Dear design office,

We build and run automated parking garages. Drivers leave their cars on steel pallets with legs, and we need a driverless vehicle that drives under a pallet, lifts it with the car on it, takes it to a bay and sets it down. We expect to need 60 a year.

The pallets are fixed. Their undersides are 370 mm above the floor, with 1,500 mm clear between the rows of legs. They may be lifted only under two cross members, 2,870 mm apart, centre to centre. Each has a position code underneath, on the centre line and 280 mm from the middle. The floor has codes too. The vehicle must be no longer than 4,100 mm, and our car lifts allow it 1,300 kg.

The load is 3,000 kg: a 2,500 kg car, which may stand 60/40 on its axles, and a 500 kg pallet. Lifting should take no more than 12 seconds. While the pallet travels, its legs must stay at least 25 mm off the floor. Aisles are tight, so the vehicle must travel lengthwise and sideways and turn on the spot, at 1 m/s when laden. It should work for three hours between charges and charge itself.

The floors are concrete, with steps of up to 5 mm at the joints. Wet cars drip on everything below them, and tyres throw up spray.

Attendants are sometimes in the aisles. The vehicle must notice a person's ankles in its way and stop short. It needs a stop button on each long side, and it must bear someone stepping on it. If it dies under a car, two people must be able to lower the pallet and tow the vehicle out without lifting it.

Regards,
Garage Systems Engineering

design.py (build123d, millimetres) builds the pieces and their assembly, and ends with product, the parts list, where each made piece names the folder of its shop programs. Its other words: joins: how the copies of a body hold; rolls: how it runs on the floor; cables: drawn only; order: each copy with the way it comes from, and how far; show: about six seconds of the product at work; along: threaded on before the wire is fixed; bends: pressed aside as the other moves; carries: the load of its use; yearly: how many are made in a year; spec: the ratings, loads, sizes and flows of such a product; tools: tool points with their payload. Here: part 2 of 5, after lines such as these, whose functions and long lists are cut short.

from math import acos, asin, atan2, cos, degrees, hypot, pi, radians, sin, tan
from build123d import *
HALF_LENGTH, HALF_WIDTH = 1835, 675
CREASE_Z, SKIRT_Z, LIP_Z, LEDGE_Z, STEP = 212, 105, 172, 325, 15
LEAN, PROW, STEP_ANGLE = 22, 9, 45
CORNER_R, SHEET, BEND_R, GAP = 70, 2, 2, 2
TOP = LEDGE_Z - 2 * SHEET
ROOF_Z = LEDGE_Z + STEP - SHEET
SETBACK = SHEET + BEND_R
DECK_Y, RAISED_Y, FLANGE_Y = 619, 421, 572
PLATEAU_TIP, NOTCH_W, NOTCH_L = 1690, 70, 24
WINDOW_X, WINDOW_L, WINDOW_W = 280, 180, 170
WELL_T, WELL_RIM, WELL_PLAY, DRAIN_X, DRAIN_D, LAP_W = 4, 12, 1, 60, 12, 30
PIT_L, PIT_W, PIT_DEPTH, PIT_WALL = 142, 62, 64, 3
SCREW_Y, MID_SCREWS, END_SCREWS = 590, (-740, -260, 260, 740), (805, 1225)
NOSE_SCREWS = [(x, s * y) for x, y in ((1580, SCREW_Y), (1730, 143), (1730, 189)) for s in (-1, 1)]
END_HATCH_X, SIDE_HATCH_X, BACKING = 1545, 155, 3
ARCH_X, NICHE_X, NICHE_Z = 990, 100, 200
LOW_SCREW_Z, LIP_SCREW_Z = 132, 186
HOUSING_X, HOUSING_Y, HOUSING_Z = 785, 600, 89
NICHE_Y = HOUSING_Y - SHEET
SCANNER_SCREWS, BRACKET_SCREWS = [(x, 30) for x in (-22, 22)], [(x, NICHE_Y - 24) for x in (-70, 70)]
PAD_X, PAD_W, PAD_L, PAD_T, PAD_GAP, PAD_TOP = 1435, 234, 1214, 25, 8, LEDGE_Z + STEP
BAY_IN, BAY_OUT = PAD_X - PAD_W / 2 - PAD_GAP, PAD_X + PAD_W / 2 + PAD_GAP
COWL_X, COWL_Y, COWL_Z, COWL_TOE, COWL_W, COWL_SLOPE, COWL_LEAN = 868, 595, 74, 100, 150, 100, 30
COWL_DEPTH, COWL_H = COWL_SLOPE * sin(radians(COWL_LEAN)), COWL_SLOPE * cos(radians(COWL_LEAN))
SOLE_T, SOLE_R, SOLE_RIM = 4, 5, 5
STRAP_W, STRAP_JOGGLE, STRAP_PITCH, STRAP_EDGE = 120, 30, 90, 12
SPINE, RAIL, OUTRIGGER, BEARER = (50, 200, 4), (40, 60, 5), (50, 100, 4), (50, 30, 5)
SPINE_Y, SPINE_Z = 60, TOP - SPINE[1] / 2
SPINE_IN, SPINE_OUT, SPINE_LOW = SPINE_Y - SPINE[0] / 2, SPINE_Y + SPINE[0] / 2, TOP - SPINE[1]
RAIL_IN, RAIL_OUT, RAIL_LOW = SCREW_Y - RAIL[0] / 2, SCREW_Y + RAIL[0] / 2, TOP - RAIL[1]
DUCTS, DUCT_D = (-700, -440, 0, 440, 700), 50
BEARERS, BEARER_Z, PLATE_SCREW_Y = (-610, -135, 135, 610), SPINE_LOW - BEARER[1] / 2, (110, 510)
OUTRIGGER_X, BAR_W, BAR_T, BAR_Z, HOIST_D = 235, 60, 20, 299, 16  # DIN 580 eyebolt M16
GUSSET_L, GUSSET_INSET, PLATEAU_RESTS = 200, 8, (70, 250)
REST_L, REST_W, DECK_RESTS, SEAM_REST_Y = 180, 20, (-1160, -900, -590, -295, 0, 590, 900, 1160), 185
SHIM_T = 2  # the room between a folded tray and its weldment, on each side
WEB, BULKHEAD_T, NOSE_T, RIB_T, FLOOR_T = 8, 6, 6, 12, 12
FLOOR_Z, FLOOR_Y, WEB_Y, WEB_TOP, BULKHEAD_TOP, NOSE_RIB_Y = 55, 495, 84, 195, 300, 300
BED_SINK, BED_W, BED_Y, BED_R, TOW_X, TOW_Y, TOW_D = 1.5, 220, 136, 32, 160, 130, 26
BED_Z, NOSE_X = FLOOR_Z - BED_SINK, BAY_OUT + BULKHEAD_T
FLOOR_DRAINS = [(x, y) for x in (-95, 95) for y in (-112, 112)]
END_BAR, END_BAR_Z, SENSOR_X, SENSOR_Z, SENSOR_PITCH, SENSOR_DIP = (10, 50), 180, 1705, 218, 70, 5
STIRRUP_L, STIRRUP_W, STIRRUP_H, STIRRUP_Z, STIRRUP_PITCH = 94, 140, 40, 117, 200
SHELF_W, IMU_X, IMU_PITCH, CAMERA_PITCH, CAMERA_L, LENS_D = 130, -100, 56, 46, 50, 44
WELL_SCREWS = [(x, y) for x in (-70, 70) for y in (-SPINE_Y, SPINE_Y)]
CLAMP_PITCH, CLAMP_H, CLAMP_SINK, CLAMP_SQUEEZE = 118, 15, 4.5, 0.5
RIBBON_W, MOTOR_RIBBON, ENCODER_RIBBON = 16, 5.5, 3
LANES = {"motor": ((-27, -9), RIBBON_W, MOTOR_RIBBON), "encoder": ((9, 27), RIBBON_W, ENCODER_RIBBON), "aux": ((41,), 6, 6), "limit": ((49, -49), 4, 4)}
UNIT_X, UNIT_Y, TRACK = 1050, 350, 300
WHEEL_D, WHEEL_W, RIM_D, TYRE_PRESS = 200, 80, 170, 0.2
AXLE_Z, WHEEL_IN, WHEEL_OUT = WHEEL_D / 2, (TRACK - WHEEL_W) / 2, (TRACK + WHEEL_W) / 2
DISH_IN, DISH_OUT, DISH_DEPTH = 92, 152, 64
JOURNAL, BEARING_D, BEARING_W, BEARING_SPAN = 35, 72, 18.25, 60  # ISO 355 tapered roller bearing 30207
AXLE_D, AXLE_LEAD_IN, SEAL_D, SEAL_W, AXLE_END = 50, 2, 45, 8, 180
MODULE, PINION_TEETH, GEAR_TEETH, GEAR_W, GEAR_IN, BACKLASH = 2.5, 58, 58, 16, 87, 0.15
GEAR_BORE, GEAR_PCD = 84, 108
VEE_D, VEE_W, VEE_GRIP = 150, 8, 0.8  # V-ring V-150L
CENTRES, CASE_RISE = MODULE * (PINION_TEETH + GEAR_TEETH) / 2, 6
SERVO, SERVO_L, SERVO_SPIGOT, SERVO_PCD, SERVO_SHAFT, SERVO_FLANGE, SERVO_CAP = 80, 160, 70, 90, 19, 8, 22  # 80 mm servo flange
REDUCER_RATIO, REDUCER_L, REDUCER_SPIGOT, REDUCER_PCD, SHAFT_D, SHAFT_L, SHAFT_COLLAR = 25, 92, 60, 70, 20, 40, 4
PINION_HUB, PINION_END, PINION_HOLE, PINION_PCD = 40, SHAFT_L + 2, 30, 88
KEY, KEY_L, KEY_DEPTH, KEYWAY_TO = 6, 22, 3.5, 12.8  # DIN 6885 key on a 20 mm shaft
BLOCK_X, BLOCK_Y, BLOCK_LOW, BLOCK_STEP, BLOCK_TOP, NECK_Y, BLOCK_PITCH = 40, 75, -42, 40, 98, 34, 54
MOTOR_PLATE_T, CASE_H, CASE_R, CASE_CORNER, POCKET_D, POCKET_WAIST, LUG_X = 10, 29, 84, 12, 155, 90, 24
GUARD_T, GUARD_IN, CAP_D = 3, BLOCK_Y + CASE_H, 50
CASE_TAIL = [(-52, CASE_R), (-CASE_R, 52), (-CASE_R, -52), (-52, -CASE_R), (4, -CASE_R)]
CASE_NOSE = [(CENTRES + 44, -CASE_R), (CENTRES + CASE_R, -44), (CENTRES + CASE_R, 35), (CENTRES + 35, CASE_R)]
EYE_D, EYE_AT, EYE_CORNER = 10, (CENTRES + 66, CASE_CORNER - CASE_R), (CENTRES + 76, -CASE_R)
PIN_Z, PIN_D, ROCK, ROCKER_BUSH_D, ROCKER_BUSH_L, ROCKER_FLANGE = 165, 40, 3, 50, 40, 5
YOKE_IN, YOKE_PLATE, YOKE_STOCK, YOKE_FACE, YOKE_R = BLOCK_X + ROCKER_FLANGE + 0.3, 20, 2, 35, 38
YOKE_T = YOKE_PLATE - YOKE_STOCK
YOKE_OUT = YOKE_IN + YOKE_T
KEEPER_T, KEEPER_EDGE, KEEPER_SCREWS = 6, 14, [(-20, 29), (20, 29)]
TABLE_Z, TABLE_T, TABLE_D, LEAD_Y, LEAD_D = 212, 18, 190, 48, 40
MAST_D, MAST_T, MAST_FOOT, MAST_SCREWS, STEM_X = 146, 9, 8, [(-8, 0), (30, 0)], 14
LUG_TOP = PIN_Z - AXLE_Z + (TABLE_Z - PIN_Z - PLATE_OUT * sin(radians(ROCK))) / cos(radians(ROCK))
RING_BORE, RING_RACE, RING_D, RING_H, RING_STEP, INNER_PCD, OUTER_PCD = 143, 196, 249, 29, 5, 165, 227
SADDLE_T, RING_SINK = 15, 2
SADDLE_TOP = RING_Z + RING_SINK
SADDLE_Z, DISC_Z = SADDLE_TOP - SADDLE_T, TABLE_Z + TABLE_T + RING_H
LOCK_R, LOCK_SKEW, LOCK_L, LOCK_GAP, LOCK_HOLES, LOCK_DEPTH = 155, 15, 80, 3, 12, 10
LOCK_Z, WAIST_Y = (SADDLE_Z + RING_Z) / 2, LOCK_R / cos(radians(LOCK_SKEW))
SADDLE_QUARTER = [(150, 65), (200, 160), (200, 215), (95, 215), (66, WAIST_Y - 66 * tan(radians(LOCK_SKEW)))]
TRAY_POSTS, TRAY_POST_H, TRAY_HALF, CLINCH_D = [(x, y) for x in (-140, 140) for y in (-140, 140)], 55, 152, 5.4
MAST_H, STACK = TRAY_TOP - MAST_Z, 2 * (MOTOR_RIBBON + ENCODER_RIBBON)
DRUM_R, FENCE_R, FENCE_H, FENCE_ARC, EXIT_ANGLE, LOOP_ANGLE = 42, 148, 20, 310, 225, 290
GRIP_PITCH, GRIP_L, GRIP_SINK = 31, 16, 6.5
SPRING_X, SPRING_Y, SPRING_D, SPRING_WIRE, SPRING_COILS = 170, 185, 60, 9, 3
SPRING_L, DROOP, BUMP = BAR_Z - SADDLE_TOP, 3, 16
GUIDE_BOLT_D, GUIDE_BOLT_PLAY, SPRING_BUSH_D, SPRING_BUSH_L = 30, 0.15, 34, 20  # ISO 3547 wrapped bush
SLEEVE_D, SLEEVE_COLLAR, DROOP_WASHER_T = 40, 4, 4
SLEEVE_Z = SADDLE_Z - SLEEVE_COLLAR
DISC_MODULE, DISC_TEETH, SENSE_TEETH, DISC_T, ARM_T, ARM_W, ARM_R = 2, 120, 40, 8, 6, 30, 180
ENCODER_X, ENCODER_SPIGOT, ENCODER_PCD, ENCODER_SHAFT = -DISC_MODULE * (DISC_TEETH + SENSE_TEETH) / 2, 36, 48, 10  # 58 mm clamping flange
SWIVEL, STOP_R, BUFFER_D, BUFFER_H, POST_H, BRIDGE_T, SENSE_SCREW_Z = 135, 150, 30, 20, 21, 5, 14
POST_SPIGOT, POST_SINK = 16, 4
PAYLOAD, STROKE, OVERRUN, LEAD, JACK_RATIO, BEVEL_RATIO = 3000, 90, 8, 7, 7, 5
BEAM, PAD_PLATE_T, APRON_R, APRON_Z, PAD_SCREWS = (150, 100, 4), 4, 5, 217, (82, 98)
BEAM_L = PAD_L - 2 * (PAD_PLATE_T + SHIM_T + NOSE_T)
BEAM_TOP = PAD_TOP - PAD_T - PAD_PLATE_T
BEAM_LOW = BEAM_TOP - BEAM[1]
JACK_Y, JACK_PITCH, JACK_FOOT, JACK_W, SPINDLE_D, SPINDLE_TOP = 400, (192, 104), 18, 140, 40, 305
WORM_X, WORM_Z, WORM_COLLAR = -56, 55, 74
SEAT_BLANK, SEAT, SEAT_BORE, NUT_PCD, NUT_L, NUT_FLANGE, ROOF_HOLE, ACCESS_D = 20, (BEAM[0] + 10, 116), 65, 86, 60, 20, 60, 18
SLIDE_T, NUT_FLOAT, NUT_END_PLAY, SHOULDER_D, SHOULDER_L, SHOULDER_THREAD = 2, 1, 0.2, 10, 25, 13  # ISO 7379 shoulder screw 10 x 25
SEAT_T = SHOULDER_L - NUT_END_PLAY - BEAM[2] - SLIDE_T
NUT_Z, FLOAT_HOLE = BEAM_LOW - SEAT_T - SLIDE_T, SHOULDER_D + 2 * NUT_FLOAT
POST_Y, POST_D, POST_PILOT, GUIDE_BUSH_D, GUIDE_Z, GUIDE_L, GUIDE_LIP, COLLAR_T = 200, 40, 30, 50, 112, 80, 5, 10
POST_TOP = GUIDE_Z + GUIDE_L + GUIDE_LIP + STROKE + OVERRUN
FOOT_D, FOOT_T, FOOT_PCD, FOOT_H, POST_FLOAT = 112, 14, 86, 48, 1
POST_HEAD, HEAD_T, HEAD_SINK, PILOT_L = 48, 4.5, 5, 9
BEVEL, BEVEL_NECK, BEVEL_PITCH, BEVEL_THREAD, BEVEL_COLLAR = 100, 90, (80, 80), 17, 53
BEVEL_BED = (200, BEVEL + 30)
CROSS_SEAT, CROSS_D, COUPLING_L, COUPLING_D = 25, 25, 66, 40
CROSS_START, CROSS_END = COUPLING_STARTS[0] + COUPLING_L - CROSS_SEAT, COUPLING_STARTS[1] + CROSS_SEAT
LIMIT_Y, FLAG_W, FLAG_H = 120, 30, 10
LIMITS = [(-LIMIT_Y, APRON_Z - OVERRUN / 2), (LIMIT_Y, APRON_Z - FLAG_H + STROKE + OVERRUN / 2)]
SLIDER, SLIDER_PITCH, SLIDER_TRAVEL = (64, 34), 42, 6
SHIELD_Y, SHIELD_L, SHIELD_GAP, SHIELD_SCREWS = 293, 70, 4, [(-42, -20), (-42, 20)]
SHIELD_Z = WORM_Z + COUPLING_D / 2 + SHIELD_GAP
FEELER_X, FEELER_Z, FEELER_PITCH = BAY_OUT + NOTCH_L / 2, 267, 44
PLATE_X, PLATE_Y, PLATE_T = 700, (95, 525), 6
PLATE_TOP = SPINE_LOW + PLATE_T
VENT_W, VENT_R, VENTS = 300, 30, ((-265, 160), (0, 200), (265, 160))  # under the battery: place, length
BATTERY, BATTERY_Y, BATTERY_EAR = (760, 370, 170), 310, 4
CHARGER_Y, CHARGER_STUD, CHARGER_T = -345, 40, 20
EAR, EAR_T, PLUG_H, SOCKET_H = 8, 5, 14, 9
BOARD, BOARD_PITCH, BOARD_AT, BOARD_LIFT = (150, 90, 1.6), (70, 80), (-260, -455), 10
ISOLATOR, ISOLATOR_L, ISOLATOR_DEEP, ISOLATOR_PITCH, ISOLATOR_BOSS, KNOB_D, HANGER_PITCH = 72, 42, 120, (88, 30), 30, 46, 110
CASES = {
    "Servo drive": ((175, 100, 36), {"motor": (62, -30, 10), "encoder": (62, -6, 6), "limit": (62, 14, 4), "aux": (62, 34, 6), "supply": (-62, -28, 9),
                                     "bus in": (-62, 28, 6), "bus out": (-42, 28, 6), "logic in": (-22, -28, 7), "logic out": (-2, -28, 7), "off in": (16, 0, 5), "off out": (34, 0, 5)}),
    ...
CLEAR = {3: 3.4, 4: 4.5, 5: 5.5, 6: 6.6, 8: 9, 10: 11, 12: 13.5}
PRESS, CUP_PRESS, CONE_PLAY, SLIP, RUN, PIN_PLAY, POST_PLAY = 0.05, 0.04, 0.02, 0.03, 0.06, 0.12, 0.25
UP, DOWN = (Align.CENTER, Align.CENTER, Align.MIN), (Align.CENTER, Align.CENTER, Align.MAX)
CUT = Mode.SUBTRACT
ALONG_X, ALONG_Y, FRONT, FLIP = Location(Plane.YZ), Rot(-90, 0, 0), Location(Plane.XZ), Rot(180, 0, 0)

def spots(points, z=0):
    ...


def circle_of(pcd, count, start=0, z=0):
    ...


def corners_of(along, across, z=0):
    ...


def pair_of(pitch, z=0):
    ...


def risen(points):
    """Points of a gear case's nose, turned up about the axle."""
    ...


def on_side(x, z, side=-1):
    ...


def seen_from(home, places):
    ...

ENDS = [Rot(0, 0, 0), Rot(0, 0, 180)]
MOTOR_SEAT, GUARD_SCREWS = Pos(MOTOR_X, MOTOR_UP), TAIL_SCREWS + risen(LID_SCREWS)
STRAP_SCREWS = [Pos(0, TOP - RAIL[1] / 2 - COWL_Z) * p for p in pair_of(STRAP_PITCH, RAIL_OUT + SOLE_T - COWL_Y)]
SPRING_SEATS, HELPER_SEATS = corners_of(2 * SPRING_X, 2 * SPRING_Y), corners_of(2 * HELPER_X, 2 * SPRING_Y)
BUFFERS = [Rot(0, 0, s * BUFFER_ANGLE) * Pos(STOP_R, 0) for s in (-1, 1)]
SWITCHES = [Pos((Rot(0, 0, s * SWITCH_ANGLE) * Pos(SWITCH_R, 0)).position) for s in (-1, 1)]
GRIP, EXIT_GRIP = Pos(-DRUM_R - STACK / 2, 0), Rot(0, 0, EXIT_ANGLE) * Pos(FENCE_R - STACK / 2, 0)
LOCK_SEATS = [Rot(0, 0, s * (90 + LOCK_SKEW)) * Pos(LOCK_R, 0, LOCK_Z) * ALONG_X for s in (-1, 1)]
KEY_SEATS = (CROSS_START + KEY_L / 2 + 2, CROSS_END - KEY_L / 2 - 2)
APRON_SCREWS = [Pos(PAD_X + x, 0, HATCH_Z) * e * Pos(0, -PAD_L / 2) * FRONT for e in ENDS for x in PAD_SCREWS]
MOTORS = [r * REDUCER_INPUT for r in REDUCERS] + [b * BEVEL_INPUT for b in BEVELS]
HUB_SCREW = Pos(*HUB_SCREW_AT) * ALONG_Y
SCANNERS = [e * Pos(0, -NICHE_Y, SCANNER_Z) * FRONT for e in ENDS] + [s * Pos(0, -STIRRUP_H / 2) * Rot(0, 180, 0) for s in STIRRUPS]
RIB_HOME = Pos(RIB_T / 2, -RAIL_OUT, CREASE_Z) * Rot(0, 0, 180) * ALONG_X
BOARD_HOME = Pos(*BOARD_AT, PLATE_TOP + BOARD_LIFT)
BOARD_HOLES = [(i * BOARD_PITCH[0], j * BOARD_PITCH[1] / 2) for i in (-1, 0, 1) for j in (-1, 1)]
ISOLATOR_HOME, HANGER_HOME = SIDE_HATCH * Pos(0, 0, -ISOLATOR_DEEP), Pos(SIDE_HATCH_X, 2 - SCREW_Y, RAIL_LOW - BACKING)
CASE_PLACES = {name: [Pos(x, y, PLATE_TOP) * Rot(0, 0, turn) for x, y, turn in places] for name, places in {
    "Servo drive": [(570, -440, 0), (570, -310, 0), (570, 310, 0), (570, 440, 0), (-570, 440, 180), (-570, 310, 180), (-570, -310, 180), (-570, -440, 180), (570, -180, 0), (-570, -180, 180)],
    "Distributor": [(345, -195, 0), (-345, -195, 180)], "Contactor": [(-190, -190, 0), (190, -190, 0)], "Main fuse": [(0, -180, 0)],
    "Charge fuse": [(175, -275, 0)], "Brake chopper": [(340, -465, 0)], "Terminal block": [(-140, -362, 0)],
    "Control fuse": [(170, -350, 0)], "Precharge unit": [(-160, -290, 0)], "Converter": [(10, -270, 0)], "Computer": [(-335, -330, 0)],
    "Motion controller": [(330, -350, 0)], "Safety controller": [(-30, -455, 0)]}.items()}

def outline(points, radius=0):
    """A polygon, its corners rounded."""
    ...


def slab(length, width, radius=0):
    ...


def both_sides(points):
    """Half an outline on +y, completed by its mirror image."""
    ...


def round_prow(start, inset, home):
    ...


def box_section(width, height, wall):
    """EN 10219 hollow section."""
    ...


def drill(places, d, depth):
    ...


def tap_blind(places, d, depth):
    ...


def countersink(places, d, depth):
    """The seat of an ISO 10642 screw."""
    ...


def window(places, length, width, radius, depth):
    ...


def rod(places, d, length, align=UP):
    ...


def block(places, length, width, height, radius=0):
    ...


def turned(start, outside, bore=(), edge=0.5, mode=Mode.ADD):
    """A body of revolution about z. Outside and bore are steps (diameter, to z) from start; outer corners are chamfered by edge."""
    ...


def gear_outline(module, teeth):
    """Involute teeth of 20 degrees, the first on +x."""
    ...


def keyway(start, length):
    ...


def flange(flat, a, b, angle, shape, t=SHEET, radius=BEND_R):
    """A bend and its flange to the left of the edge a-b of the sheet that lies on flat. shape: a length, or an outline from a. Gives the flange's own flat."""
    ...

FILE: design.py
def make_drive_case_back():
    """Back and sole of the case. They lie just outside the unit's sweep, and hang from the side rail by a joggled strap."""
    half, toe, strap, top = COWL_W / 2 + SOLE_RIM, COWL_TOE / 2 + SOLE_RIM, STRAP_W / 2, COWL_H + 2 * SOLE_RIM
    turn, radii, neck, reach = radians(STRAP_JOGGLE), 2 * SOLE_R + SOLE_T, top + half - strap, COWL_DEPTH + SOLE_RIM - SOLE_R
    slope = (RAIL_OUT + SOLE_T - COWL_Y - radii * (1 - cos(turn))) / sin(turn)
    with BuildPart() as part:
        side = [(half, SOLE_R), (half, top), (strap, neck)]
        extrude(outline([*side, *((-x, y) for x, y in side[::-1])]), SOLE_T)
        side = [(half, 0), (half, 1), (toe, reach)]
        sole = flange(Pos(), (half, SOLE_R), (-half, SOLE_R), 90, [(half + s * u, v) for s in (1, -1) for u, v in side[::s]], SOLE_T, SOLE_R)
        drill([sole * Pos(half, reach / 2, SOLE_T)], CLEAR[8], SOLE_T)  # drain
        ramp = flange(Pos(), (-strap, neck), (strap, neck), STRAP_JOGGLE, slope, SOLE_T, SOLE_R)
        flange(ramp, (0, slope), (STRAP_W, slope), -STRAP_JOGGLE, STRAP_SCREWS[0].position.Y + STRAP_EDGE - neck - radii * sin(turn) - slope * cos(turn), SOLE_T, SOLE_R)
        drill([p * Pos(0, 0, SOLE_T) for p in STRAP_SCREWS], CLEAR[6], SOLE_T)
    return part.part


def make_scanner_bracket():
    """Closes the niche, and holds the scanner proud of the housing so that its fan, 165 above the floor and under the skirt's lip, is clear over 176 degrees."""
    half, back = NICHE_X + 8, NICHE_Y - 2 * BACKING
    home = ENDS[1] * Pos(0, 0, HOUSING_Z + SHEET)
    with BuildPart() as part:
        block([Pos(0, back - 15)], 2 * half, 30, BACKING)
        flange(Pos(), (-half, back), (half, back), 90, NICHE_Z - HOUSING_Z, BACKING)
        drill(spots(BRACKET_SCREWS, BACKING), 3, BACKING)
        drill(seen_from(home, [SCANNERS[0] * p for p in spots(SCANNER_SCREWS)]), CLEAR[4], BACKING)
    return part.part


def make_scanner_stirrup():
    """Bridges the lift motor's tail and hangs a scanner head down under the nose. Its fan lies level, 80 above the floor and under the skirt's hem."""
    back, half = 2 * BACKING, STIRRUP_H / 2
    x, leg = STIRRUP_W / 2 - back, STIRRUP_L - 2 * back
    with BuildPart() as part:
        extrude(slab(2 * x, STIRRUP_H), BACKING)
        for end in ENDS:
            wall = flange(end, (x, half), (x, -half), 90, leg, BACKING)
            flange(wall, (0, leg), (STIRRUP_H, leg), -90, (STIRRUP_PITCH - STIRRUP_W) / 2 + 10, BACKING)
        drill(pair_of(STIRRUP_PITCH, STIRRUP_L), CLEAR[6], BACKING)
        drill([Pos(0, -half) * p for p in spots(SCANNER_SCREWS, BACKING)], CLEAR[4], BACKING)
    return part.part


def make_camera_well():
    """A watertight pan under the deck's window, with a spigot for its drain hose. Its pit sinks the camera between the spine beams:
    the lens is 100 under a pallet that stands 371 clear, and its 60 degrees take in 115 there."""
    top, floor = ROOF_Z - SHEET - TOP, Pos(0, 0, WELL_T - PIT_DEPTH)
    with BuildPart() as part:
        extrude(slab(WINDOW_L + 2 * WELL_T, WINDOW_W + 2 * WELL_T, 8), top)
        block([Pos(0, 0, top - WELL_T)], WINDOW_L + 2 * (WELL_RIM - WELL_PLAY), WINDOW_W + 2 * WELL_RIM, WELL_T, 8)
        extrude(slab(PIT_L + 2 * PIT_WALL, PIT_W + 2 * PIT_WALL, 4 + PIT_WALL), -PIT_DEPTH)
        rod([Pos(DRAIN_X, 0, -PIT_DEPTH)], DRAIN_D - 3.5, 18, DOWN)
        window([Pos(0, 0, top)], WINDOW_L, WINDOW_W, 4, top - WELL_T)
        window([Pos(0, 0, WELL_T)], PIT_L, PIT_W, 4, PIT_DEPTH)
        drill([floor * Pos(DRAIN_X, 0)], DRAIN_D - 6, WELL_T + 18)
        drill([floor], LENS_D + 0.5, WELL_T)
        drill([floor * p for p in corners_of(CAMERA_PITCH, CAMERA_PITCH)] + spots(WELL_SCREWS, WELL_T), CLEAR[4], WELL_T)
    return part.part


def make_pad():
    with BuildPart() as part:
        extrude(slab(PAD_W, PAD_L, 10), PAD_T)
    return part.part


# Frame

def make_spine_beam():
    with BuildPart() as part:
        extrude(ALONG_X * box_section(*SPINE), BAY_IN, both=True)
        drill([Pos(x, -SPINE[0] / 2) * FRONT for x in DUCTS], DUCT_D, SPINE[0])
        drill([Pos(WINDOW_X + x, 0, SPINE[1] / 2) for x, y in WELL_SCREWS if y > 0], 4, SPINE[2])
    return part.part


def make_side_rail():
    with BuildPart() as part:
        extrude(ALONG_X * box_section(*RAIL), BAY_IN, both=True)
        drill([Pos(x, 0, RAIL[1] / 2) for x in (*MID_SCREWS, *END_SCREWS, *(-x for x in END_SCREWS))], 5, RAIL[2])
        drill([Pos(0, SCREW_Y, RAIL[1] / 2 - TOP) * HANGER_HOME * p * FLIP for p in pair_of(HANGER_PITCH, BACKING)], 5, RAIL[2])
        drill([Pos(s * COWL_X, -RAIL[0] / 2) * FRONT * p for s in (-1, 1) for p in pair_of(STRAP_PITCH)], 6, RAIL[2])
    return part.part


def make_outrigger():
    with BuildPart() as part:
        extrude(ALONG_X * box_section(*OUTRIGGER), RAIL_IN - SPINE_OUT)
        drill([Pos(UNIT_Y - SPINE_OUT, 0) * p for p in pair_of(CLAMP_PITCH, OUTRIGGER[1] / 2)], 4, OUTRIGGER[2])
    return part.part


def make_bearer():
    with BuildPart() as part:
        extrude(ALONG_X * box_section(*BEARER), HOUSING_Y - SHEET - SHIM_T - WEB, both=True)
        drill([Pos(s * y, 0, BEARER[1] / 2) for y in PLATE_SCREW_Y for s in (-1, 1)] + [p * FLIP for p in pair_of(2 * CHARGER_Y, -BEARER[1] / 2)], 5, BEARER[2])
    return part.part


def make_bearer_plug():
    with BuildPart() as part:
        extrude(slab(BEARER[0] - 4, BEARER[1] - 4, 8), WEB)
        drill([Pos(0, 0, WEB)], 8, WEB)
    return part.part


def make_spring_bar():
    """With the end decks off, the vehicle is hoisted by an eyebolt in each of the four outer bars."""
    with BuildPart() as part:
        extrude(slab(2 * OUTRIGGER_X - OUTRIGGER[0], BAR_W), BAR_T)
        drill(pair_of(2 * SPRING_X, BAR_T), GUIDE_BOLT_D, BAR_T)
        chamfer(part.edges().filter_by(GeomType.CIRCLE).group_by(Axis.Z)[-1], 0.5)
        drill([Pos(0, 0, BAR_T)], HOIST_D, BAR_T)
    return part.part


def make_gusset(height):
    with BuildPart() as part:
        extrude(outline([(0, 0), (GUSSET_L, 0), (GUSSET_L, -10), (15, -height), (0, -height)]), WEB)
    return part.part


def make_knee():
    """Ties an inner outrigger to the spine's bottom flange."""
    return make_gusset(SPINE[1] - OUTRIGGER[1] - GUSSET_INSET)


def make_heel():
    """Carries the thrust of a lift floor up into the spine."""
    return make_gusset(SPINE_LOW - FLOOR_Z)


def make_deck_rest():
    with BuildPart() as part:
        extrude(slab(REST_L, ROOF_Z - TOP), REST_W)
    return part.part


def make_diaphragm():
    with BuildPart() as part:
        extrude(slab(2 * SPINE_IN, SPINE[1] - 4 * SPINE[2]), WEB)
        window([Pos(0, 0, WEB)], DUCT_D - 4, 120, 10, WEB)
    return part.part


def make_camera_shelf():
    """Lies across the spine's underside. The camera's face gasket seals on it, so the lens looks at the floor from 107 with no pane to mirror its ring light."""
    with BuildPart() as part:
        extrude(outline(both_sides([(SHELF_W / 2, SHELF_W / 2), (IMU_X - 40, SHELF_W / 2)]), 6), NOSE_T)
        drill([Pos(0, 0, NOSE_T)], LENS_D + 1, NOSE_T)
        drill(corners_of(CAMERA_PITCH, CAMERA_PITCH, NOSE_T), CLEAR[4], NOSE_T)
        drill([Pos(IMU_X, 0) * p for p in pair_of(IMU_PITCH, NOSE_T)], 4, NOSE_T)
    return part.part


def bulkhead(top, windows):
    half = [(FLOOR_Y, 0), (RAIL_OUT, 95), (RAIL_OUT, top - FLOOR_Z)]
    extrude(outline([*half, *((-y, z) for y, z in half[::-1])]), BULKHEAD_T)
    window([Pos(s * y, 85, BULKHEAD_T) for y in windows for s in (-1, 1)], 150, 90, 30, BULKHEAD_T)


def make_inner_bulkhead():
    """Keeps the tyres' spray off the jack screws."""
    with BuildPart() as part:
        bulkhead(BULKHEAD_TOP, ())
        window([Pos(0, SPINE_Z - FLOOR_Z - 25, BULKHEAD_T)], DUCT_D - 4, 70, 10, BULKHEAD_T)
    return part.part


def make_outer_bulkhead():
    with BuildPart() as part:
        bulkhead(TOP - NOSE_T, (POST_Y, JACK_Y))
        block([Pos(s * y, ROOF_Z - 15 - FLOOR_Z) for y in PLATEAU_RESTS for s in (-1, 1)], 40, 30, BULKHEAD_T, 3)
        window([Pos(0, 0, BULKHEAD_T)], SERVO + 40, 2 * (WEB_TOP + 7 - FLOOR_Z), 15, BULKHEAD_T)
        window([Pos(0, TOP - FLOOR_Z, BULKHEAD_T)], NOTCH_W, 2 * (TOP - FEELER_Z + NOSE_T + OVERRUN + 3), 4, BULKHEAD_T)
        switches = [Pos(y, z - FLOOR_Z, BULKHEAD_T) for y, z in LIMITS]
        window(switches, 14, 24 + 2 * SLIDER_TRAVEL, 3, BULKHEAD_T)
        drill([s * p for s in switches for p in pair_of(SLIDER_PITCH)], 6, BULKHEAD_T)
        drill([Pos(0, STIRRUP_Z - FLOOR_Z) * p for p in pair_of(STIRRUP_PITCH, BULKHEAD_T)], 6, BULKHEAD_T)
    return part.part


def make_lift_floor():
    """Gearbox, jacks and guides stand on three beds, face-milled to one level in the welded frame; they keep 9 or more from the walls.
    One post is piloted; the other has room to follow the beam. Its two lugs take tow shackles."""
    nose, tip = NOSE_X - PAD_X, TOW_X + TOW_D + 4
    with BuildPart() as part:
        extrude(outline(both_sides([(nose, TOW_Y - 45), (tip, TOW_Y - 22), (tip, TOW_Y + 22), (nose, TOW_Y + 45), (nose, FLOOR_Y), (BAY_IN - PAD_X, FLOOR_Y)])), -FLOOR_T)
        window([Pos((BEVEL_BED[0] - BED_W) / 2, 0)], *BEVEL_BED, BED_R, BED_SINK)
        for s in (-1, 1):
            window([Pos(0, s * FLOOR_Y)], BED_W, 2 * (FLOOR_Y - BED_Y), BED_R, BED_SINK)
            drill([Pos(TOW_X, s * TOW_Y)], TOW_D, FLOOR_T)
            drill([Pos(0, s * JACK_Y) * p for p in corners_of(*JACK_PITCH)], 12, FLOOR_T)
            drill([Pos(0, s * POST_Y) * p for p in circle_of(FOOT_PCD, 4, 45)], 10, FLOOR_T)
            drill([Pos(WORM_X, s * SHIELD_Y) * p for p in spots(SHIELD_SCREWS)], 5, FLOOR_T)
        drill([Pos(0, -POST_Y)], POST_PILOT, FLOOR_T)
        drill([Pos(0, POST_Y)], POST_PILOT + 2 * POST_FLOAT, FLOOR_T)
        countersink([Pos(WORM_X, 0) * p * FLIP for p in corners_of(*BEVEL_PITCH, -FLOOR_T)], 8, FLOOR_T)
        window([Pos(-WORM_X, 0)], 90, 110, 20, FLOOR_T)
        drill(spots(FLOOR_DRAINS), CLEAR[6], FLOOR_T)
    return part.part


def make_lift_web():
    start, end = BAY_IN + BULKHEAD_T - PAD_X, BAY_OUT - PAD_X
    with BuildPart() as part:
        extrude(outline([(start, 0), (end, 0), (end, WEB_TOP - FLOOR_Z), (start, WEB_TOP - FLOOR_Z)]), WEB)
        drill([Pos(WORM_X, WORM_Z - BED_SINK, WEB)], COUPLING_D + 8, WEB)
    return part.part


def make_bay_bar():
    with BuildPart() as part:
        extrude(ALONG_X * slab(*END_BAR), BAY_OUT - BAY_IN - BULKHEAD_T)
    return part.part


def make_nose_frame():
    with BuildPart() as part:
        extrude(round_prow(BAY_OUT, HALF_WIDTH - DECK_Y, BAY_OUT), NOSE_T)
        extrude(round_prow(BAY_OUT, HALF_WIDTH - RAIL_IN, BAY_OUT), NOSE_T, mode=CUT)
        drill(spots([(x - BAY_OUT, y) for x, y in NOSE_SCREWS], NOSE_T), 5, NOSE_T)
    return part.part


def make_nose_rib():
    with BuildPart() as part:
        extrude(outline([(0, 0), (150, 0), (150, -20), (15, -110), (0, -110)]), NOSE_T)
    return part.part


def make_sensor_shelf():
    """Dips its sensor, whose fan falls below 200 mm half a metre ahead and meets the floor at 2.7 m."""
    back, half = (NOSE_X - SENSOR_X + NOSE_T * sin(radians(SENSOR_DIP))) / cos(radians(SENSOR_DIP)), SENSOR_PITCH / 2 + 12
    with BuildPart() as part:
        extrude(outline(both_sides([(20, half), (-20, half), (-55, 30), (back, 30)])), NOSE_T)
        drill(circle_of(SENSOR_PITCH, 2, 90, NOSE_T), CLEAR[4], NOSE_T)
    return part.part


def make_rib(low, screw_z):
    def inside(z):
        return HALF_WIDTH - RAIL_OUT - SHEET / cos(radians(LEAN)) - abs(z) * tan(radians(LEAN)), z
    top = BEAM_TOP - 5 - CREASE_Z
    with BuildPart() as part:
        extrude(outline([(0, top), (14, top), inside(-8), inside(low - CREASE_Z), (0, low - CREASE_Z)]), RIB_T)
        tap_blind(seen_from(RIB_HOME, [on_side(0, screw_z) * Pos(0, 0, -SHEET)]), 6, 14)
    return part.part


def make_long_rib():
    return make_rib(SKIRT_Z + 10, LOW_SCREW_Z)


def make_short_rib():
    return make_rib(LIP_Z + 2, LIP_SCREW_Z)


def make_cable_clamp():
    with BuildPart() as part:
        extrude(slab(CLAMP_PITCH + 20, 24, 5), CLAMP_H)
        for places, width, d in LANES.values():
            window([Pos(x, -12) * FRONT for x in places], width + 0.4, 2 * (d - CLAMP_SQUEEZE), 0.45 * d, 24)
        drill(pair_of(CLAMP_PITCH, CLAMP_H), CLEAR[4], CLAMP_H)
        drill(pair_of(CLAMP_PITCH, CLAMP_H), 8, CLAMP_SINK)
    return part.part


# Drive unit

def make_saddle():
    """It has a seat for the lock screw on either side; the screw goes in the one that faces the wheel arch."""
    half = [*SADDLE_QUARTER, (0, WAIST_Y), *((-x, y) for x, y in SADDLE_QUARTER[::-1])]
    top, locks = Pos(0, 0, SADDLE_T), seen_from(Pos(0, 0, SADDLE_Z), LOCK_SEATS)
    with BuildPart() as part:
        extrude(outline(both_sides(half), 20), SADDLE_T)
        drill([top], TABLE_D + 4, SADDLE_T)
        drill([top * Pos(ENCODER_X, 0)], 66, SADDLE_T)
        drill([top], RING_D + RUN, RING_SINK)
        drill([top * p for p in SPRING_SEATS], SLEEVE_D + 0.3, SADDLE_T)
        drill([top * p for p in BUFFERS], POST_SPIGOT, POST_SINK)
        drill([top * p for p in BUFFERS + HELPER_SEATS], 10, SADDLE_T)
        drill(spots(TRAY_POSTS, SADDLE_T), 6, SADDLE_T)
        drill(locks, CLEAR[8], LOCK_R - TABLE_D / 2 - 22)
        drill(locks, 8, LOCK_R - TABLE_D / 2)
        countersink([p * FLIP for p in circle_of(OUTER_PCD, 6, 30)], 10, SADDLE_T)
    return part.part


def make_spring_sleeve():
    with BuildPart() as part:
        turned(-SADDLE_T - SLEEVE_COLLAR, [(SLEEVE_D + 6, -SADDLE_T), (SLEEVE_D, SPRING_L - BUMP)], [(SPRING_BUSH_D, SPRING_L - BUMP)])
    return part.part


def make_guide_bolt():
    """Pressed down through the spring bar to its head. Peak traction bends it by 240 N m, which is 90 MPa."""
    low, neck, top = SLEEVE_Z - DROOP - SADDLE_TOP, SPRING_L + BAR_T, TOP - SADDLE_TOP
    journal, seat, head = (GUIDE_BOLT_D - GUIDE_BOLT_PLAY) / 2, (GUIDE_BOLT_D + PRESS) / 2, GUIDE_BOLT_D / 2 + 2
    with BuildPart() as part:
        revolve(Plane.XZ * outline([(0, low), (journal, low), (journal, SPRING_L), (seat, SPRING_L + 1), (seat, neck), (head, neck), (head, top), (0, top)]), Axis.Z)
        chamfer(part.edges().filter_by(GeomType.CIRCLE).sort_by(Axis.Z)[0], 1)
        tap_blind([Pos(0, 0, low) * FLIP], 8, 16)
    return part.part


def make_spring():
    with BuildPart() as part:
        turned(0, [(SPRING_D, SPRING_L)], [(SPRING_D - 2 * SPRING_WIRE, SPRING_L)], 0)
    return part.part


def make_turntable():
    """The holes in its rim take the lock screw, which holds a dead unit for towing: straight, across, or at each 30 degrees between."""
    with BuildPart() as part:
        turned(0, [(TABLE_D, TABLE_T), (RING_BORE - 0.1, TABLE_T + 4)], edge=1)
        drill(circle_of(INNER_PCD, 6, 0, TABLE_T), 10, TABLE_T)
        drill(circle_of(2 * LEAD_Y, 2, 90, TABLE_T + 4), LEAD_D, TABLE_T + 4)
        chamfer(part.edges().filter_by(GeomType.CIRCLE).filter_by(lambda e: abs(2 * e.radius - LEAD_D) < 0.1).group_by(Axis.Z)[0], 2)
        tap_blind(spots(MAST_SCREWS, TABLE_T + 4), 5, 11)
        drill([p * ALONG_X for p in circle_of(TABLE_D, LOCK_HOLES, LOCK_SKEW, LOCK_Z - TABLE_Z)], CLEAR[8], LOCK_DEPTH)
    return part.part


def make_lead_tray():
    """The floor of the lead cassette. It rides on the saddle and roofs the swivel's gears and stops."""
    with BuildPart() as part:
        extrude(outline(both_sides([(TRAY_HALF, TRAY_HALF), (-TRAY_HALF, TRAY_HALF), (-TRAY_HALF, 90), (ENCODER_X - 44, 38)]), 12), SHEET)
        drill([Pos(0, 0, SHEET)], MAST_D + 3, SHEET)
        drill(spots(TRAY_POSTS, SHEET), CLEAR[6], SHEET)
        drill([EXIT_GRIP * p for p in pair_of(GRIP_PITCH, SHEET)], CLINCH_D, SHEET)
    return part.part


def make_lead_fence():
    """The cassette's outer wall, on which the loop unrolls. It is open where the leads leave."""
    section = Plane.XZ * Pos(FENCE_R + SHEET / 2, FENCE_H / 2) * slab(SHEET, FENCE_H)
    with BuildPart() as part:
        revolve(section, Axis.Z.reverse(), FENCE_ARC)
        extrude(section, 12, dir=(0, 1, 0))
    return part.part


def make_lead_mast():
    """Brings the leads up inside its drum, on which they wind as the unit swivels. Its flange is flush with the tray."""
    with BuildPart() as part:
        turned(MAST_H, [(2 * DRUM_R, MAST_H + FENCE_H)], [(2 * DRUM_R - 8, MAST_H + FENCE_H)], 1)
        window([Pos(4 - DRUM_R, DRUM_R - GRIP_L / 2 - 0.5, MAST_H + FENCE_H)], 2 * DRUM_R, 2 * DRUM_R, 0, FENCE_H)
        turned(MAST_H - MAST_T, [(MAST_D, MAST_H)], edge=1)
        window([Pos(-9, 0, MAST_H)], 30, 56, 8, MAST_T)
        block([Pos(STEM_X, 0)], 16, 36, MAST_H, 4)
        block([Pos(STEM_X - 3, 0)], 56, 36, MAST_FOOT, 8)
        drill(spots(MAST_SCREWS, MAST_H), 11, MAST_H - MAST_FOOT)
        drill(spots(MAST_SCREWS, MAST_FOOT), CLEAR[5], MAST_FOOT)
        drill([GRIP * p for p in pair_of(GRIP_PITCH, MAST_H)], 5, MAST_T)
    return part.part


def make_lead_clamp():
    """Grips the four ribbons on edge, between jaws that flare at the drum's radius."""
    with BuildPart() as part:
        extrude(slab(GRIP_PITCH + 12, GRIP_L, 6), FENCE_H)
        with BuildSketch():
            Rectangle(STACK + 4, GRIP_L)
            with Locations(*pair_of(2 * DRUM_R + STACK - CLAMP_SQUEEZE)):
                Circle(DRUM_R, mode=CUT)
        extrude(amount=RIBBON_W, mode=CUT)
        drill(pair_of(GRIP_PITCH, FENCE_H), CLEAR[4], FENCE_H)
        drill(pair_of(GRIP_PITCH, FENCE_H), 8, GRIP_SINK)
    return part.part


def make_yoke_cheek():
    """Welded on with stock on its inner side; the thrust faces of both cheeks are then milled from one zero."""
    top = TABLE_Z - PIN_Z
    with BuildPart() as part:
        with BuildSketch(Plane.XY.offset(-YOKE_STOCK)):
            Circle(YOKE_R)
            Rectangle(2 * YOKE_R, top, align=(Align.CENTER, Align.MIN))
        extrude(amount=YOKE_PLATE)
        window([Pos(0, YOKE_FACE - YOKE_R)], 3 * YOKE_R, 2 * YOKE_R, 0, YOKE_STOCK)
        drill([Pos(0, 0, YOKE_T)], PIN_D, YOKE_T)
        chamfer(part.edges().filter_by(GeomType.CIRCLE).filter_by(lambda e: e.radius < PIN_D / 2 + 1).sort_by(Axis.Z)[-1], 0.5)
        drill(spots(KEEPER_SCREWS, YOKE_T), 6, YOKE_T)
    return part.part


def make_rocker_pin():
    with BuildPart() as part:
        turned(-YOKE_OUT - 1, [(PIN_D - PIN_PLAY, YOKE_OUT + 2 * KEEPER_T + 2)], edge=1)
        window([Pos(0, KEEPER_EDGE + PIN_D / 2, YOKE_OUT + KEEPER_T + 0.3)], PIN_D, PIN_D, 0, KEEPER_T + 0.6)
    return part.part


def make_keeper():
    with BuildPart() as part:
        block([Pos(0, KEEPER_EDGE + 14)], 64, 27.6, KEEPER_T, 3)
        drill(spots(KEEPER_SCREWS, KEEPER_T), CLEAR[6], KEEPER_T)
    return part.part


def make_carrier():
    half = [(BLOCK_Y, BLOCK_LOW), (BLOCK_Y, BLOCK_STEP), (NECK_Y, BLOCK_STEP), (NECK_Y, BLOCK_TOP)]
    with BuildPart() as part:
        extrude(ALONG_X * outline([*half, *((-y, z) for y, z in half[::-1])]), BLOCK_X, both=True)
        drill([Pos(0, -BLOCK_Y) * FRONT], AXLE_D, 2 * BLOCK_Y)
        chamfer(part.edges().filter_by(GeomType.CIRCLE), AXLE_LEAD_IN)
        drill([Pos(BLOCK_X, 0, PIN_Z - AXLE_Z) * ALONG_X], ROCKER_BUSH_D, 2 * BLOCK_X)
        chamfer(part.edges().filter_by(GeomType.CIRCLE).filter_by(lambda e: e.arc_center.Z > 1), 0.5)
        tap_blind([h * FRONT * p for h in ENDS for p in corners_of(BLOCK_PITCH, BLOCK_PITCH, BLOCK_Y)], 10, 19)
        drill([Pos(BLOCK_X, 0) * ALONG_X], 8, BLOCK_X)
    return part.part

def make_axle():
    half = [(AXLE_D - SLIP, BLOCK_Y - 0.1), (SEAL_D - SLIP, WHEEL_IN), (JOURNAL - CONE_PLAY, AXLE_END)]
    with BuildPart() as part:
        turned(-AXLE_END, [(half[2][0], -half[1][1]), (half[1][0], -half[0][1]), *half], edge=1)
    return part.part


def make_motor_plate():
    """The gear case: it carries the reducer and holds the spur pair in grease. Its underside ramps up from beside the tyre, to 31 above the floor under the pinion.
    A lug on its back wall ends the rocker's swing."""
    top, floor, nose, depth = Pos(0, 0, CASE_H), Pos(0, 0, MOTOR_PLATE_T), risen(CASE_NOSE), CASE_H - MOTOR_PLATE_T
    (x0, y0), (x1, y1) = CASE_TAIL[0], nose[-1]
    lug = [(2 * LUG_X, y0 + (y1 - y0) * (2 * LUG_X - x0) / (x1 - x0)), (LUG_X, LUG_TOP), (x0 + LUG_TOP - y0, LUG_TOP)]
    with BuildPart() as part:
        extrude(outline(CASE_TAIL[1:] + nose + lug, CASE_CORNER), MOTOR_PLATE_T)
        extrude(floor * outline(CASE_TAIL + nose, CASE_CORNER), depth)
        drill([top, top * MOTOR_SEAT], POCKET_D, depth)
        window([top * Rot(0, 0, CASE_RISE) * Pos(CENTRES / 2, 0)], CENTRES, POCKET_WAIST, 0, depth)
        drill([floor], SEAL_D, MOTOR_PLATE_T)
        drill([floor * MOTOR_SEAT], PINION_HUB + 4, MOTOR_PLATE_T)
        drill([MOTOR_SEAT * FLIP], REDUCER_SPIGOT, SHAFT_COLLAR)
        chamfer(part.edges().filter_by(GeomType.CIRCLE).filter_by(lambda e: e.radius > CASE_CORNER + 1).group_by(Axis.Z)[0], 0.5)
        countersink([floor * MOTOR_SEAT * p for p in circle_of(REDUCER_PCD, 4, 45)], 6, MOTOR_PLATE_T)
        countersink(corners_of(BLOCK_PITCH, BLOCK_PITCH, MOTOR_PLATE_T), 10, MOTOR_PLATE_T)
        tap_blind(spots(GUARD_SCREWS, CASE_H), 4, 11)
    return part.part


def make_gear_guard():
    """The gear case's lid, bedded in flange sealant. The wheel gear goes in through it, and the hub's V-ring runs on a bare track of its face.
    Its lower corner is a steering eye: a rod hooked in from under the skirt turns a dead unit."""
    top = Pos(0, 0, GUARD_T)
    with BuildPart() as part:
        extrude(outline(CASE_TAIL + risen([EYE_CORNER, *CASE_NOSE[1:]]), CASE_CORNER), GUARD_T)
        drill(spots(risen([EYE_AT]), GUARD_T), EYE_D, GUARD_T)
        drill([top], VEE_D + 3, GUARD_T)
        drill([top * MOTOR_SEAT], CAP_D, GUARD_T)
        countersink(spots(GUARD_SCREWS, GUARD_T), 4, GUARD_T)
    return part.part


def make_pinion():
    start, end = GEAR_IN - BLOCK_Y, GEAR_IN + GEAR_W - BLOCK_Y
    with BuildPart() as part:
        extrude(Pos(0, 0, start) * gear_outline(MODULE, PINION_TEETH), GEAR_W)
        drill([Pos(0, 0, end)], 30, GEAR_W)
        turned(SHAFT_COLLAR, [(PINION_HUB, PINION_END)], [(SHAFT_D, PINION_END)])
        keyway(0, PINION_END)
        drill(circle_of(PINION_PCD, 6, 30, end), PINION_HOLE, GEAR_W)
    return part.part


def make_wheel_gear():
    with BuildPart() as part:
        extrude(gear_outline(MODULE, GEAR_TEETH), GEAR_W)
        drill([Pos(0, 0, GEAR_W)], GEAR_BORE + 10, GEAR_W)
        turned(0, [(GEAR_PCD, GEAR_W)], [(GEAR_BORE, GEAR_W)])
        countersink([p * FLIP for p in circle_of(GEAR_PCD, 4, 45)], 8, GEAR_W)
    return part.part


def make_wheel_hub():
    lid = GUARD_IN - WHEEL_IN
    with BuildPart() as part:
        turned(GEAR_IN - WHEEL_IN, [(GEAR_BORE - RUN, GEAR_IN + GEAR_W - WHEEL_IN), (GEAR_PCD + 20, lid + 1), (VEE_D, lid + GUARD_T + VEE_W), (RIM_D, WHEEL_W)],
               [(BEARING_D - CUP_PRESS, BEARING_W), (BEARING_D - 10, BEARING_SPAN - BEARING_W), (BEARING_D - CUP_PRESS, WHEEL_W)], 1)
        turned(WHEEL_W - DISH_DEPTH, [(DISH_OUT, WHEEL_W)], [(DISH_IN, WHEEL_W)], 0, CUT)
        tap_blind([p * FLIP for p in circle_of(GEAR_PCD, 4, 45, GEAR_IN + GEAR_W - WHEEL_IN)], 8, 17)
    return part.part


def make_tyre():
    with BuildPart() as part:
        turned(0, [(WHEEL_D, WHEEL_W)], [(RIM_D - TYRE_PRESS, WHEEL_W)], 0)
        fillet(part.edges().filter_by(GeomType.CIRCLE).group_by(SortBy.RADIUS)[-1], 4)
    return part.part


def make_swivel_disc():
    with BuildPart() as part:
        extrude(gear_outline(DISC_MODULE, DISC_TEETH), DISC_T)
        drill([Pos(0, 0, DISC_T)], RING_BORE - 5, DISC_T)
        turned(-3, [(RING_BORE - 0.1, DISC_T)], [(RING_BORE - 11, DISC_T)], 1)
        drill(circle_of(INNER_PCD, 6, 0, DISC_T), CLEAR[10], DISC_T)
    return part.part


def make_stop_arm():
    with BuildPart() as part:
        with BuildSketch():
            Circle(TABLE_D / 2 + 3)
            Rectangle(ARM_R, ARM_W, align=(Align.MIN, Align.CENTER))
            Circle(RING_BORE / 2 - 4, mode=CUT)
        extrude(amount=ARM_T)
        drill(circle_of(INNER_PCD, 6, 0, ARM_T), CLEAR[10], ARM_T)
    return part.part


def make_encoder_bridge():
    with BuildPart() as part:
        with BuildSketch():
            add(outline(both_sides([(-85, 90), (-128, 124), (-152, 110), (ENCODER_X - 34, 25)])))
            Circle(RING_D / 2 + 2, mode=CUT)
        extrude(amount=BRIDGE_T)
        top = Pos(0, 0, BRIDGE_T)
        drill([top * Pos(ENCODER_X, 0)], ENCODER_SPIGOT, BRIDGE_T)
        drill([top * Pos(ENCODER_X, 0) * p for p in circle_of(ENCODER_PCD, 3, 60)], CLEAR[3], BRIDGE_T)
        drill([top * p for p in BUFFERS], POST_SPIGOT, BRIDGE_T)
        drill([top * p for p in SWITCHES], 8, BRIDGE_T)
    return part.part


def make_bridge_post():
    """Its spigots fix the encoder's centre distance and take a blow on the buffer."""
    top = POST_H + BRIDGE_T - 1
    with BuildPart() as part:
        turned(1 - POST_SINK, [(POST_SPIGOT - SLIP, 0), (BUFFER_D, POST_H), (POST_SPIGOT - SLIP, top)], [(CLEAR[10], top)])
    return part.part


def make_encoder_pinion():
    with BuildPart() as part:
        extrude(gear_outline(DISC_MODULE, SENSE_TEETH), DISC_T - 1)
        drill([Pos(0, 0, DISC_T)], 2 * ENCODER_SHAFT, DISC_T)
        turned(0, [(28, SENSE_SCREW_Z + 6)], [(ENCODER_SHAFT, SENSE_SCREW_Z + 6)])
        drill([Pos(14, 0, SENSE_SCREW_Z) * ALONG_X], 4, 14)
    return part.part


# Lift

def make_lift_beam():
    low, top = Pos(0, 0, -BEAM[1] / 2) * FLIP, Pos(0, 0, BEAM[1] / 2)
    hub_x, hub_y, _ = (MOTORS[8] * HUB_SCREW).position
    with BuildPart() as part:
        extrude(ALONG_X * box_section(*BEAM), BEAM_L / 2, both=True)
        drill([low * p for p in pair_of(2 * JACK_Y)], SEAT_BORE, BEAM[2])
        drill([low * p * q for p in pair_of(2 * JACK_Y) for q in circle_of(NUT_PCD, 4, 45)], FLOAT_HOLE, BEAM[2])
        drill([top * p for p in pair_of(2 * POST_Y)], ROOF_HOLE, BEAM[1])
        drill([top * p for p in pair_of(2 * JACK_Y)], ROOF_HOLE, BEAM[2])
        drill([top * p * q for p in pair_of(2 * JACK_Y) for q in circle_of(NUT_PCD, 4, 45)], ACCESS_D, BEAM[2])
        drill([top * Pos(hub_y, PAD_X - hub_x)], ACCESS_D, BEAM[1])
    return part.part


def make_beam_cap():
    with BuildPart() as part:
        extrude(slab(PAD_W - 2 * (PAD_PLATE_T + SHIM_T), 50, 3), NOSE_T)
        drill([Pos(x, 0, NOSE_T) for x in PAD_SCREWS], 5, NOSE_T)
    return part.part


def make_pad_plate():
    """Its apron is flush with the pad and stays below the deck over the whole stroke, so no gap opens except at the pallet sensor's notch; a flag on its edge works the upper lift switch.
    With the lift down, its four screws are reached through the end hatches; it uncovers the jack nuts, the stop collars and the motor's hub screw."""
    back = APRON_R + PAD_PLATE_T
    x, y, leg, ear = PAD_W / 2 - back, PAD_L / 2 - back, BEAM_TOP - APRON_R - APRON_Z, APRON_R + 0.5
    with BuildPart() as part:
        extrude(slab(2 * x, 2 * y), PAD_PLATE_T)
        for end in ENDS:
            flange(end, (1 - x, y), (x - 1, y), -90, leg, PAD_PLATE_T, APRON_R)
            side = [(y - 1, 0), (y - 1 + ear, ear), (y - 1 + ear, leg)]
            flange(end, (x, y - 1), (x, 1 - y), -90, [(y - 1 + s * u, v) for s in (1, -1) for u, v in side[::s]], PAD_PLATE_T, APRON_R)
        block([Pos(PAD_W / 2 - PAD_PLATE_T, LIMIT_Y, APRON_Z - BEAM_TOP) * ALONG_X], FLAG_W, 2 * FLAG_H, PAD_PLATE_T, 3)
        window([Pos(PAD_W / 2, 0, APRON_Z - BEAM_TOP) * ALONG_X], FEELER_PITCH + 2 * EAR + 4, 2 * (FEELER_Z + 2 - APRON_Z), 2, PAD_PLATE_T)
        drill([p for y in (JACK_Y, POST_Y) for p in circle_of(2 * y, 2, 90, PAD_PLATE_T)], ROOF_HOLE - 6, PAD_PLATE_T)
        countersink(seen_from(Pos(PAD_X, 0, BEAM_TOP), APRON_SCREWS), 5, PAD_PLATE_T)
    return part.part


def make_nut_seat():
    """Spans the beam and is welded along both its corners, so that the jack's thrust goes straight into the webs."""
    with BuildPart() as part:
        extrude(slab(*SEAT, 5), SEAT_T)
        drill([Pos(0, 0, SEAT_T)], SEAT_BORE, SEAT_T)
        drill(circle_of(NUT_PCD, 4, 45, SEAT_T), FLOAT_HOLE, SEAT_T)
    return part.part


def make_slide_washer():
    """On it the jack nut floats sideways under its seat, so the screw bears thrust only."""
    with BuildPart() as part:
        turned(0, [(NUT_PCD + 22, SLIDE_T)], [(SEAT_BORE - 2 * NUT_FLOAT + 0.4, SLIDE_T)], 0)
        drill(circle_of(NUT_PCD, 4, 45, SLIDE_T), SHOULDER_D + 0.5, SLIDE_T)
    return part.part


def make_guide_sleeve():
    """Welded into both walls of the beam. The bush is pressed up against its lip, which meets the stop collar."""
    top = BEAM_TOP - GUIDE_Z - 1
    with BuildPart() as part:
        turned(0, [(ROOF_HOLE + 6, BEAM_LOW - GUIDE_Z), (ROOF_HOLE - 0.3, top)], [(GUIDE_BUSH_D, GUIDE_L), (POST_D + 2, GUIDE_L + GUIDE_LIP), (GUIDE_BUSH_D + 2, top)])
    return part.part


def make_guide_post():
    """Pressed up through its foot to its head, which takes the lift's stall against the stop collar.
    Chrome and the bush's closing in its seat leave it 0.18 of play. The foot of the unpiloted post shifts 0.5 each way on its screws,
    which are tightened through the bulkhead's window once the beam has been run down over both posts."""
    length, under = POST_TOP - BED_Z, HEAD_SINK - HEAD_T
    pilot, head, seat, journal = (POST_PILOT - SLIP) / 2, POST_HEAD / 2, (POST_D + PRESS) / 2, (POST_D - POST_PLAY) / 2
    with BuildPart() as part:
        revolve(Plane.XZ * outline([(0, -PILOT_L), (pilot, -PILOT_L), (pilot, under), (head, under), (head, HEAD_SINK), (seat, HEAD_SINK),
                                    (seat, FOOT_H - 1), (journal, FOOT_H), (journal, length), (0, length)]), Axis.Z)
        rims = part.edges().filter_by(GeomType.CIRCLE).sort_by(Axis.Z)
        chamfer([rims[0], rims[-1], *rims.group_by(SortBy.RADIUS)[-1]], 1)
        tap_blind([Pos(0, 0, length)], 10, 19)
    return part.part


def make_guide_foot():
    with BuildPart() as part:
        turned(0, [(FOOT_D, FOOT_T), (POST_D + 20, FOOT_H)], [(POST_HEAD + 1, HEAD_SINK), (POST_D, FOOT_H)])
        drill(circle_of(FOOT_PCD, 4, 45, FOOT_T), CLEAR[10], FOOT_T)
    return part.part


def make_stop_collar():
    with BuildPart() as part:
        turned(0, [(GUIDE_BUSH_D, COLLAR_T)])
        countersink([Pos(0, 0, COLLAR_T)], 10, COLLAR_T)
    return part.part


def make_cross_shaft():
    with BuildPart() as part:
        turned(CROSS_START, [(SHAFT_D - SLIP, CROSS_START + CROSS_SEAT), (CROSS_D, CROSS_END - CROSS_SEAT), (SHAFT_D - SLIP, CROSS_END)])
        with BuildSketch(Plane.YZ.offset(SHAFT_D / 2 - KEY_DEPTH)):
            with Locations(*((0, z) for z in KEY_SEATS)):
                SlotOverall(KEY_L, KEY, rotation=90)
        extrude(amount=KEY, mode=CUT)
    return part.part


def make_coupling_guard():
    x, y, leg = COUPLING_D / 2 + SHIELD_GAP - BEND_R, SHIELD_L / 2, SHIELD_Z - BEND_R - SETBACK
    with BuildPart() as part:
        block([Pos(0, 0, SHIELD_Z)], 2 * x, SHIELD_L, SHEET)
        flange(Pos(0, 0, SHIELD_Z), (x, y), (x, -y), -90, COUPLING_D + 3 * SHIELD_GAP)
        wall = flange(Pos(0, 0, SHIELD_Z), (-x, -y), (-x, y), -90, leg)
        flange(wall, (0, leg), (SHIELD_L, leg), 90, 24)
        drill(spots(SHIELD_SCREWS, SHEET), CLEAR[5], SHEET)
    return part.part


def make_switch_slider():
    """Sets a lift switch's height, from the nose with its cover off."""
    with BuildPart() as part:
        extrude(slab(*SLIDER, 4), NOSE_T)
        drill([Pos(0, 0, NOSE_T)], 12, NOSE_T)
        window(pair_of(SLIDER_PITCH, NOSE_T), CLEAR[6], CLEAR[6] + 2 * SLIDER_TRAVEL, 3, NOSE_T)
    return part.part


def make_sensor_tab():
    with BuildPart() as part:
        extrude(outline(both_sides([(9, FEELER_PITCH / 2 + EAR), (PAD_X + BEAM[0] / 2 - FEELER_X, FEELER_PITCH / 2 + EAR)])), NOSE_T)
        drill(circle_of(FEELER_PITCH, 2, 90, NOSE_T), 4, NOSE_T)
        drill([Pos(0, 0, NOSE_T)], 7, NOSE_T)
    return part.part


# Electrics

def case_ears(name):
    return [p * q for p in CASE_PLACES[name] for q in pair_of(CASES[name][0][0] + 2 * EAR)]


def make_electrical_plate(side):
    home = Pos(0, side * BATTERY_Y, SPINE_LOW)
    with BuildPart() as part:
        extrude(slab(2 * PLATE_X, PLATE_Y[1] - PLATE_Y[0], 8), PLATE_T)
        drill(seen_from(home, [Pos(x, side * y, PLATE_TOP) for x in BEARERS for y in PLATE_SCREW_Y]), 6, PLATE_T)
        drill(seen_from(home, [p for name in CASES for p in case_ears(name) if p.position.Y * side > 0]), 4, PLATE_T)
        if side > 0:
            for x, length in VENTS:
                window([Pos(x, 0, PLATE_T)], length, VENT_W, VENT_R, PLATE_T)
        else:
            drill(seen_from(home, [BOARD_HOME * p for p in spots(BOARD_HOLES, -BOARD_LIFT)]), 4.2, PLATE_T)
            drill(seen_from(home, [Pos(0, CHARGER_Y) * p for p in pair_of(2 * CHARGER_STUD, PLATE_TOP)]), 26, PLATE_T)
    return part.part


def make_control_plate():
    return make_electrical_plate(-1)


def make_battery_plate():
    return make_electrical_plate(1)
